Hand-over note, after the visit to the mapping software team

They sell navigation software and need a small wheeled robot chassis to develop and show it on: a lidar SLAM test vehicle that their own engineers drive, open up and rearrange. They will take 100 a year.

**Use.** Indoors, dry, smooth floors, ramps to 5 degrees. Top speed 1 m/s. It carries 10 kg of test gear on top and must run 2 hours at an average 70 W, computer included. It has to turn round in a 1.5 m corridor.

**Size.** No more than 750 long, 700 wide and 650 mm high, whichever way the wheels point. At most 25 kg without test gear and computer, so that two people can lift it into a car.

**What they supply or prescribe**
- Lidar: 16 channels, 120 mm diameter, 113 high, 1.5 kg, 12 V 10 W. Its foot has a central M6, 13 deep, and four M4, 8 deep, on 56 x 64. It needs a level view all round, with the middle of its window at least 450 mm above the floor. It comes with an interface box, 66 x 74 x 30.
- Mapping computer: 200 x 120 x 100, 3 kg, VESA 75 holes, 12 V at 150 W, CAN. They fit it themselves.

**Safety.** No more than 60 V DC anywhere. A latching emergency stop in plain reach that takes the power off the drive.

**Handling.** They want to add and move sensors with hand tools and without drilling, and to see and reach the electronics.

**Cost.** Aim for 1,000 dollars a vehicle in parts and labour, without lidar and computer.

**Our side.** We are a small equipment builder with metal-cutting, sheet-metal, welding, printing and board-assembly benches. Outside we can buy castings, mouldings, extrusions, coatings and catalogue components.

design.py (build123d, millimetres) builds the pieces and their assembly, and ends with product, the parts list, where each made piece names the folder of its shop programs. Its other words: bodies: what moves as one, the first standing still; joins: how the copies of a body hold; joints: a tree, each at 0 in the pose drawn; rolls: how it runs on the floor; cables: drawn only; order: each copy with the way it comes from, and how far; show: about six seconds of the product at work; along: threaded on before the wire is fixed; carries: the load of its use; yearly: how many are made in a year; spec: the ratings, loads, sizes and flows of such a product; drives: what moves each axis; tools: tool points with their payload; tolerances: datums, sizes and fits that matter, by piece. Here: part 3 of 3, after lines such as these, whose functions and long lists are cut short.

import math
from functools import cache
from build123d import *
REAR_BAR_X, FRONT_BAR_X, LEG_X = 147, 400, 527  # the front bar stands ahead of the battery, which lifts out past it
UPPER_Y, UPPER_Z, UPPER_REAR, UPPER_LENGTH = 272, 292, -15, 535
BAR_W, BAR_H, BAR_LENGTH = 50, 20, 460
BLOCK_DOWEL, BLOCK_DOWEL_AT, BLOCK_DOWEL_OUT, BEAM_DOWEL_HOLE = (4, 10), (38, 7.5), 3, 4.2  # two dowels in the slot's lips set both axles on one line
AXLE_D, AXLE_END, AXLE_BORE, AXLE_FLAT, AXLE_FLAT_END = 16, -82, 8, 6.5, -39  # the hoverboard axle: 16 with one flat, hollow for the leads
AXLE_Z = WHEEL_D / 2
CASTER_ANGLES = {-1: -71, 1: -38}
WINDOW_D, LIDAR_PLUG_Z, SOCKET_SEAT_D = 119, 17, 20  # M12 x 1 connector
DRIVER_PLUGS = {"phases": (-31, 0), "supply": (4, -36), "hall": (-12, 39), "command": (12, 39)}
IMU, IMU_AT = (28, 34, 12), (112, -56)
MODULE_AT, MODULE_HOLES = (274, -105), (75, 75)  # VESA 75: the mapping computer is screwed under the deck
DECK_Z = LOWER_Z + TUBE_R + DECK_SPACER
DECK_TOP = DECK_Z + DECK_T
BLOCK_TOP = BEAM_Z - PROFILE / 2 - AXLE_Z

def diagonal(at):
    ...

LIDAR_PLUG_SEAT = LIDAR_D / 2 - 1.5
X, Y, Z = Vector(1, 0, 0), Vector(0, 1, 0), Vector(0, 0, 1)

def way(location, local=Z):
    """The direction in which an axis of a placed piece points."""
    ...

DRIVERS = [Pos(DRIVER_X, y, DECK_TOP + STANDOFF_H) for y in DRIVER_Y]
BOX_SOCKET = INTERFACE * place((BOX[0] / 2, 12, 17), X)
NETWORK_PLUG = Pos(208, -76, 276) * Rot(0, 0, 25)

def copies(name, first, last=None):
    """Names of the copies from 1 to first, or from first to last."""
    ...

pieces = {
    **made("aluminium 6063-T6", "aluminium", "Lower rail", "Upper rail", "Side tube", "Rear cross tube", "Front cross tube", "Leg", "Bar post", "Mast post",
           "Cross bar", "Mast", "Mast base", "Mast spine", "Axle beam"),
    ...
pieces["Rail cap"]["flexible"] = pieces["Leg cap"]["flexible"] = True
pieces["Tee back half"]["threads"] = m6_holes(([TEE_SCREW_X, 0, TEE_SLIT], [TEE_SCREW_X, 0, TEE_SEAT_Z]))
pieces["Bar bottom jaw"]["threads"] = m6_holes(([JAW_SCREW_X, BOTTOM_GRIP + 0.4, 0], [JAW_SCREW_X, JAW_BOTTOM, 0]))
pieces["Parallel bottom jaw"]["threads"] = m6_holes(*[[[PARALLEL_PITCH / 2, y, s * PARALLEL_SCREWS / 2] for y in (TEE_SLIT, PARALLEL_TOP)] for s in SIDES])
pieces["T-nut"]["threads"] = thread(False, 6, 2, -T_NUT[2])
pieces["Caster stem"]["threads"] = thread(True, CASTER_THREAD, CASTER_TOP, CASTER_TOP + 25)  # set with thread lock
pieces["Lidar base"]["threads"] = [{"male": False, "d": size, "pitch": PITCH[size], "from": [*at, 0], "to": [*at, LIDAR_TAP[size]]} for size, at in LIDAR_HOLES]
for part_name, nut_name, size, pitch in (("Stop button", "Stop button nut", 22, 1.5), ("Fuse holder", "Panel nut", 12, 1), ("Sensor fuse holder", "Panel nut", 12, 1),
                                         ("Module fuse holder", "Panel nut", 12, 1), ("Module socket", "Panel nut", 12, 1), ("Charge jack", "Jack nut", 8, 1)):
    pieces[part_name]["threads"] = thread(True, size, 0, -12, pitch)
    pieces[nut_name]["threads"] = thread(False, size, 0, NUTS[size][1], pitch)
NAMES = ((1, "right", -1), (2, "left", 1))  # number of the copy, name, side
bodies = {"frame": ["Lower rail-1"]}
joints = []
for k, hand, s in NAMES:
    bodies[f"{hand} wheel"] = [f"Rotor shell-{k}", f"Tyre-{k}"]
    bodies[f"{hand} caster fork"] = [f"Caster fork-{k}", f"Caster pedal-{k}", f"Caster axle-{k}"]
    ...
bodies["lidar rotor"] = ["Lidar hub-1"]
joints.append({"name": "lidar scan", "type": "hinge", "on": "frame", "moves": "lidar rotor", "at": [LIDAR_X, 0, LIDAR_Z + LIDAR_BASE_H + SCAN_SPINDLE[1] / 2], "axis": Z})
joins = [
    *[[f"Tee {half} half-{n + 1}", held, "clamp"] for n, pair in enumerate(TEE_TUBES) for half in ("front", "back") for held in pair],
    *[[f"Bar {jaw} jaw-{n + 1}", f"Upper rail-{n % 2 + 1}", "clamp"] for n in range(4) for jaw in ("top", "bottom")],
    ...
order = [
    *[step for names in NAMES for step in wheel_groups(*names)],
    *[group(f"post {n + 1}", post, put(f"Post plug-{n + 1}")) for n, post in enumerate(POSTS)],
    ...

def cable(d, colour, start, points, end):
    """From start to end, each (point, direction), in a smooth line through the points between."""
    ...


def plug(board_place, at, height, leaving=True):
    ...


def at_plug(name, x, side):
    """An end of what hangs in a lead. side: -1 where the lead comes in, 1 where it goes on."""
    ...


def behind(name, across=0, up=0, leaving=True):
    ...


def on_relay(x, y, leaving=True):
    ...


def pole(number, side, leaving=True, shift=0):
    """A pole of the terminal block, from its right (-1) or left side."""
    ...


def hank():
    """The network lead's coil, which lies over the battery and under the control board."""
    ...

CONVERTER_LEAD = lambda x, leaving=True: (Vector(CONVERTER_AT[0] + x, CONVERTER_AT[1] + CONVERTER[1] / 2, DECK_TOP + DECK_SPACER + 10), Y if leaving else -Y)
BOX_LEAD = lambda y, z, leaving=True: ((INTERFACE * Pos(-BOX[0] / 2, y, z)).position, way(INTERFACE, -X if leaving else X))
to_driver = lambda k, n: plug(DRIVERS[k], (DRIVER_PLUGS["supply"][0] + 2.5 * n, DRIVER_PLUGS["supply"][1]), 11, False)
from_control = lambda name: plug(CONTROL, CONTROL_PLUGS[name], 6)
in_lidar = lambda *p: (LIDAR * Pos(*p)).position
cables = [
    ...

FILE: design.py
    cable(3, "red", behind("fuse", 2), [(250, 183, 231), (260, 178, 231), (269, 185, 231)], behind("switch", -5, 0, False)),
    cable(3, "red", behind("switch", 5, -2), [(280, 191, 238), (279, 188, 258), (277, 181, 271), (275, 167, 270)], on_relay(-10, 4, False)),
    cable(3, "red", behind("switch", 5, 3), [(272, 186, 250), (246, 172, 258), (190, 140, 256), (130, 146, 240), (108, 136, 232)], CONVERTER_LEAD(26, False)),
    cable(3, "red", on_relay(0, -2), [(284, 156, 259), (284, 149, 270), (284, 136, 269), (284.5, 130, 256), (284.5, 129, 238)], pole(4, 1, False)),
    cable(3, "black", pole(1, 1, True, 2), [(232, 138, 231), (190, 128, 236), (128, 140, 232), (98, 140, 231)], CONVERTER_LEAD(14, False)),
    cable(3, "red", pole(4, -1, True, -2), [(272, 88, 226), (240, 78, 227), (222, 72, 252), (200, 30, 268), (192, -60, 266), (191, -96, 258)], to_driver(0, 1)),
    cable(3, "black", pole(2, -1, True, -2), [(242, 88, 229), (214, 74, 252), (194, 30, 262), (186, -60, 262), (186, -96, 256)], to_driver(0, -1)),
    cable(3, "red", pole(4, -1, True, 2), [(276, 82, 226), (244, 71, 227), (226, 67, 258), (202, 36, 268), (192, 4, 258)], to_driver(1, 1)),
    cable(3, "black", pole(1, -1, True, -2), [(228, 88, 236), (204, 56, 254), (188, 6, 256)], to_driver(1, -1)),
    cable(3, "red", CONVERTER_LEAD(5), [(96, 140, 242), (150, 138, 251), (200, 152, 250), (220, 176, 236)], behind("module fuse", -1, 2, False)),
    cable(3, "red", behind("module fuse", 2, -2), [(223, 185, 229), (215, 181, 229), (207, 186, 229)], behind("module", 2, -2, False)),
    cable(3, "black", CONVERTER_LEAD(-1), [(90, 142, 239), (140, 143, 246), (184, 152, 243), (199, 186, 232)], behind("module", -2, -2, False)),
    cable(2, "red", CONVERTER_LEAD(-10), [(82, 142, 246), (150, 132, 260), (230, 138, 274), (290, 156, 280), (312, 172, 258), (313, 180, 236)], behind("sensor fuse", -2, 0, False)),
    cable(2, "black", CONVERTER_LEAD(-22), [(66, 144, 238), (110, 150, 226), (170, 132, 226), (226, 134, 226)], pole(1, 1, False, -3)),
    cable(2, "red", behind("sensor fuse", 2), [(318, 166, 236), (306, 138, 242), (276, 136, 238)], pole(3, 1, False, -3)),
    cable(2, "red", pole(3, 1, True, 3), [(280, 132, 231), (306, 131, 229), (350, 130, 226), (420, 136, 226), (462, 156, 232), (477, 168, 248)], behind("stop", -5, -4, False)),
    cable(2, "red", behind("stop", 5, -4), [(476, 178, 246), (458, 163, 230), (420, 140, 226), (350, 134, 226), (326, 146, 240), (314, 160, 260), (303, 165, 262)], on_relay(14, 7, False)),
    cable(2, "black", on_relay(14, -7), [(292, 143, 262), (270, 138, 254), (258, 136, 236)], pole(2, 1, False, 3)),
    cable(4, "black", pole(3, -1, True, 2), [(274, 90, 238), (286, 92, 260), (296, 110, 280), (292, 112, 304), (302, 94, 316)], BOX_LEAD(22, 16, False)),
    cable(3, "red", from_control("supply"), [(274, 38, 370), (262, 64, 368), (250, 96, 334), (260, 108, 286), (266, 86, 256), (267, 90, 234)], pole(3, -1, False, -3)),
    cable(2.5, "white", from_control("stop"), [(290, 36, 364), (286, 56, 362), (284, 110, 330), (302, 134, 272), (326, 138, 234), (356, 137, 230), (424, 144, 229),
                                               (468, 164, 230), (486, 173, 246)], behind("stop", 0, 6, False)),
    cable(2.5, "black", from_control("module"), [(286, 30, 368), (276, 60, 370), (252, 108, 332), (222, 148, 280), (206, 190, 240)], behind("module", 0, 3, False)),
    cable(3, "black", from_control("right"), [(266, 28, 366), (254, 60, 368), (226, 70, 330), (204, 40, 290), (198, -10, 270)], plug(DRIVERS[0], DRIVER_PLUGS["command"], 7, False)),
    cable(3, "black", from_control("left"), [(276, 30, 368), (270, 62, 378), (244, 92, 346), (212, 88, 298), (198, 70, 260)], plug(DRIVERS[1], DRIVER_PLUGS["command"], 7, False)),
    cable(3, "#6b2a28", from_control("imu"), [(297, 24, 362), (284, 38, 374), (270, 45, 371)], at_plug("imu", 0, -1)),
    cable(3, "#6b2a28", at_plug("imu", 0, 1), [(220, 56, 320), (190, 58, 276), (150, 8, 256), (122, -10, 238), (104, -16, 226)],
          ((IMU_AT[0] - 10, IMU_AT[1] + IMU[1] / 2, DECK_TOP + 7), -Y)),
    cable(6, "black", (in_lidar(-LIDAR_PLUG_SEAT - 16, 0, LIDAR_PLUG_Z), -X),
          [(396, -22, 464), (416, -48, 457), (455, -60, 451), (484, -64, 443), (498, -54, 412), (498, -38, 366), (480, -30, 338), (456, -22, 322), (438, 4, 314), (442, 30, 318),
           (468, 37, 330), (488, 10, 336), (478, -22, 326), (452, -24, 310), (438, 2, 303), (448, 26, 303), (468, 50, 307), (474, 74, 314)],
          ((BOX_SOCKET * Pos(0, 0, 13)).position, -way(BOX_SOCKET))),
    cable(5, "#e3d11a", BOX_LEAD(8, 10), [(304, 84, 296), *hank(), (200, -40, 306), (205, -66, 298)], (NETWORK_PLUG.position, -Z)),
]

TOP_SPEED = round(math.degrees(1000 / AXLE_Z))  # 1 m/s
product = {
    "name": "Lidar SLAM wheeled robot chassis", "yearly": 100,
    "pieces": pieces, "bodies": bodies, "joins": joins, "joints": joints, "order": order, "cables": cables,
    "drives": [*[{"joint": f"{hand} wheel", "by": [f"Motor axle-{k}", f"Rotor shell-{k}"], "rated": 6, "peak": 13, "speed": TOP_SPEED, "brake": False} for k, hand, _ in NAMES],
               {"joint": "lidar scan", "by": ["Lidar base-1", "Lidar hub-1"], "rated": 0.03, "peak": 0.08, "speed": 3600, "brake": False}],
    "rolls": {"along": X, "wheels": [[f"{hand} wheel", f"Tyre-{k}"] for k, hand, _ in NAMES] + [[f"{hand} caster wheel", f"Caster tread-{k}"] for k, hand, _ in NAMES]},
    "tools": [{"on": "Cross bar-1", "at": [REAR_BAR_X, 0, UPPER_Z + BAR_H / 2], "payload_kg": 10}],
    "carries": [{"on": copies("Cross bar", 2), "newtons": 100}],
    "show": [
        {"move": {"lidar scan": 720}, "seconds": 1},
        {"move": {"roll": 80, "lidar scan": 1800, **{f"{hand} caster swivel": -180 - CASTER_ANGLES[s] for _, hand, s in NAMES}}, "seconds": 1.5},
        {"move": {"roll": 900, "lidar scan": 4320}, "seconds": 3.5},
    ],
    "tolerances": {
        "Axle block": {"general": "ISO 2768-mK", "datums": [[0, BLOCK_TOP, 0], [0, AXLE_D / 2, 0]],
                       "features": [{"at": [0, AXLE_D / 2, 0], "size": "H8"},
                                    *[{"at": [x, BLOCK_TOP - 3, -y], "d": BLOCK_DOWEL[0], "size": "H7", "position": 0.05} for x, y in diagonal(BLOCK_DOWEL_AT)]]},
    },
    "spec": {"grams": 18000, "volts": 36, "watts": 70, "run_hours": 2, "mates": [["Deck-1", "VESA 75"]],
             "loads": [{"on": "Deck-1", "newtons": 30, "way": -Z, "at": [*MODULE_AT, DECK_Z]}]},
}
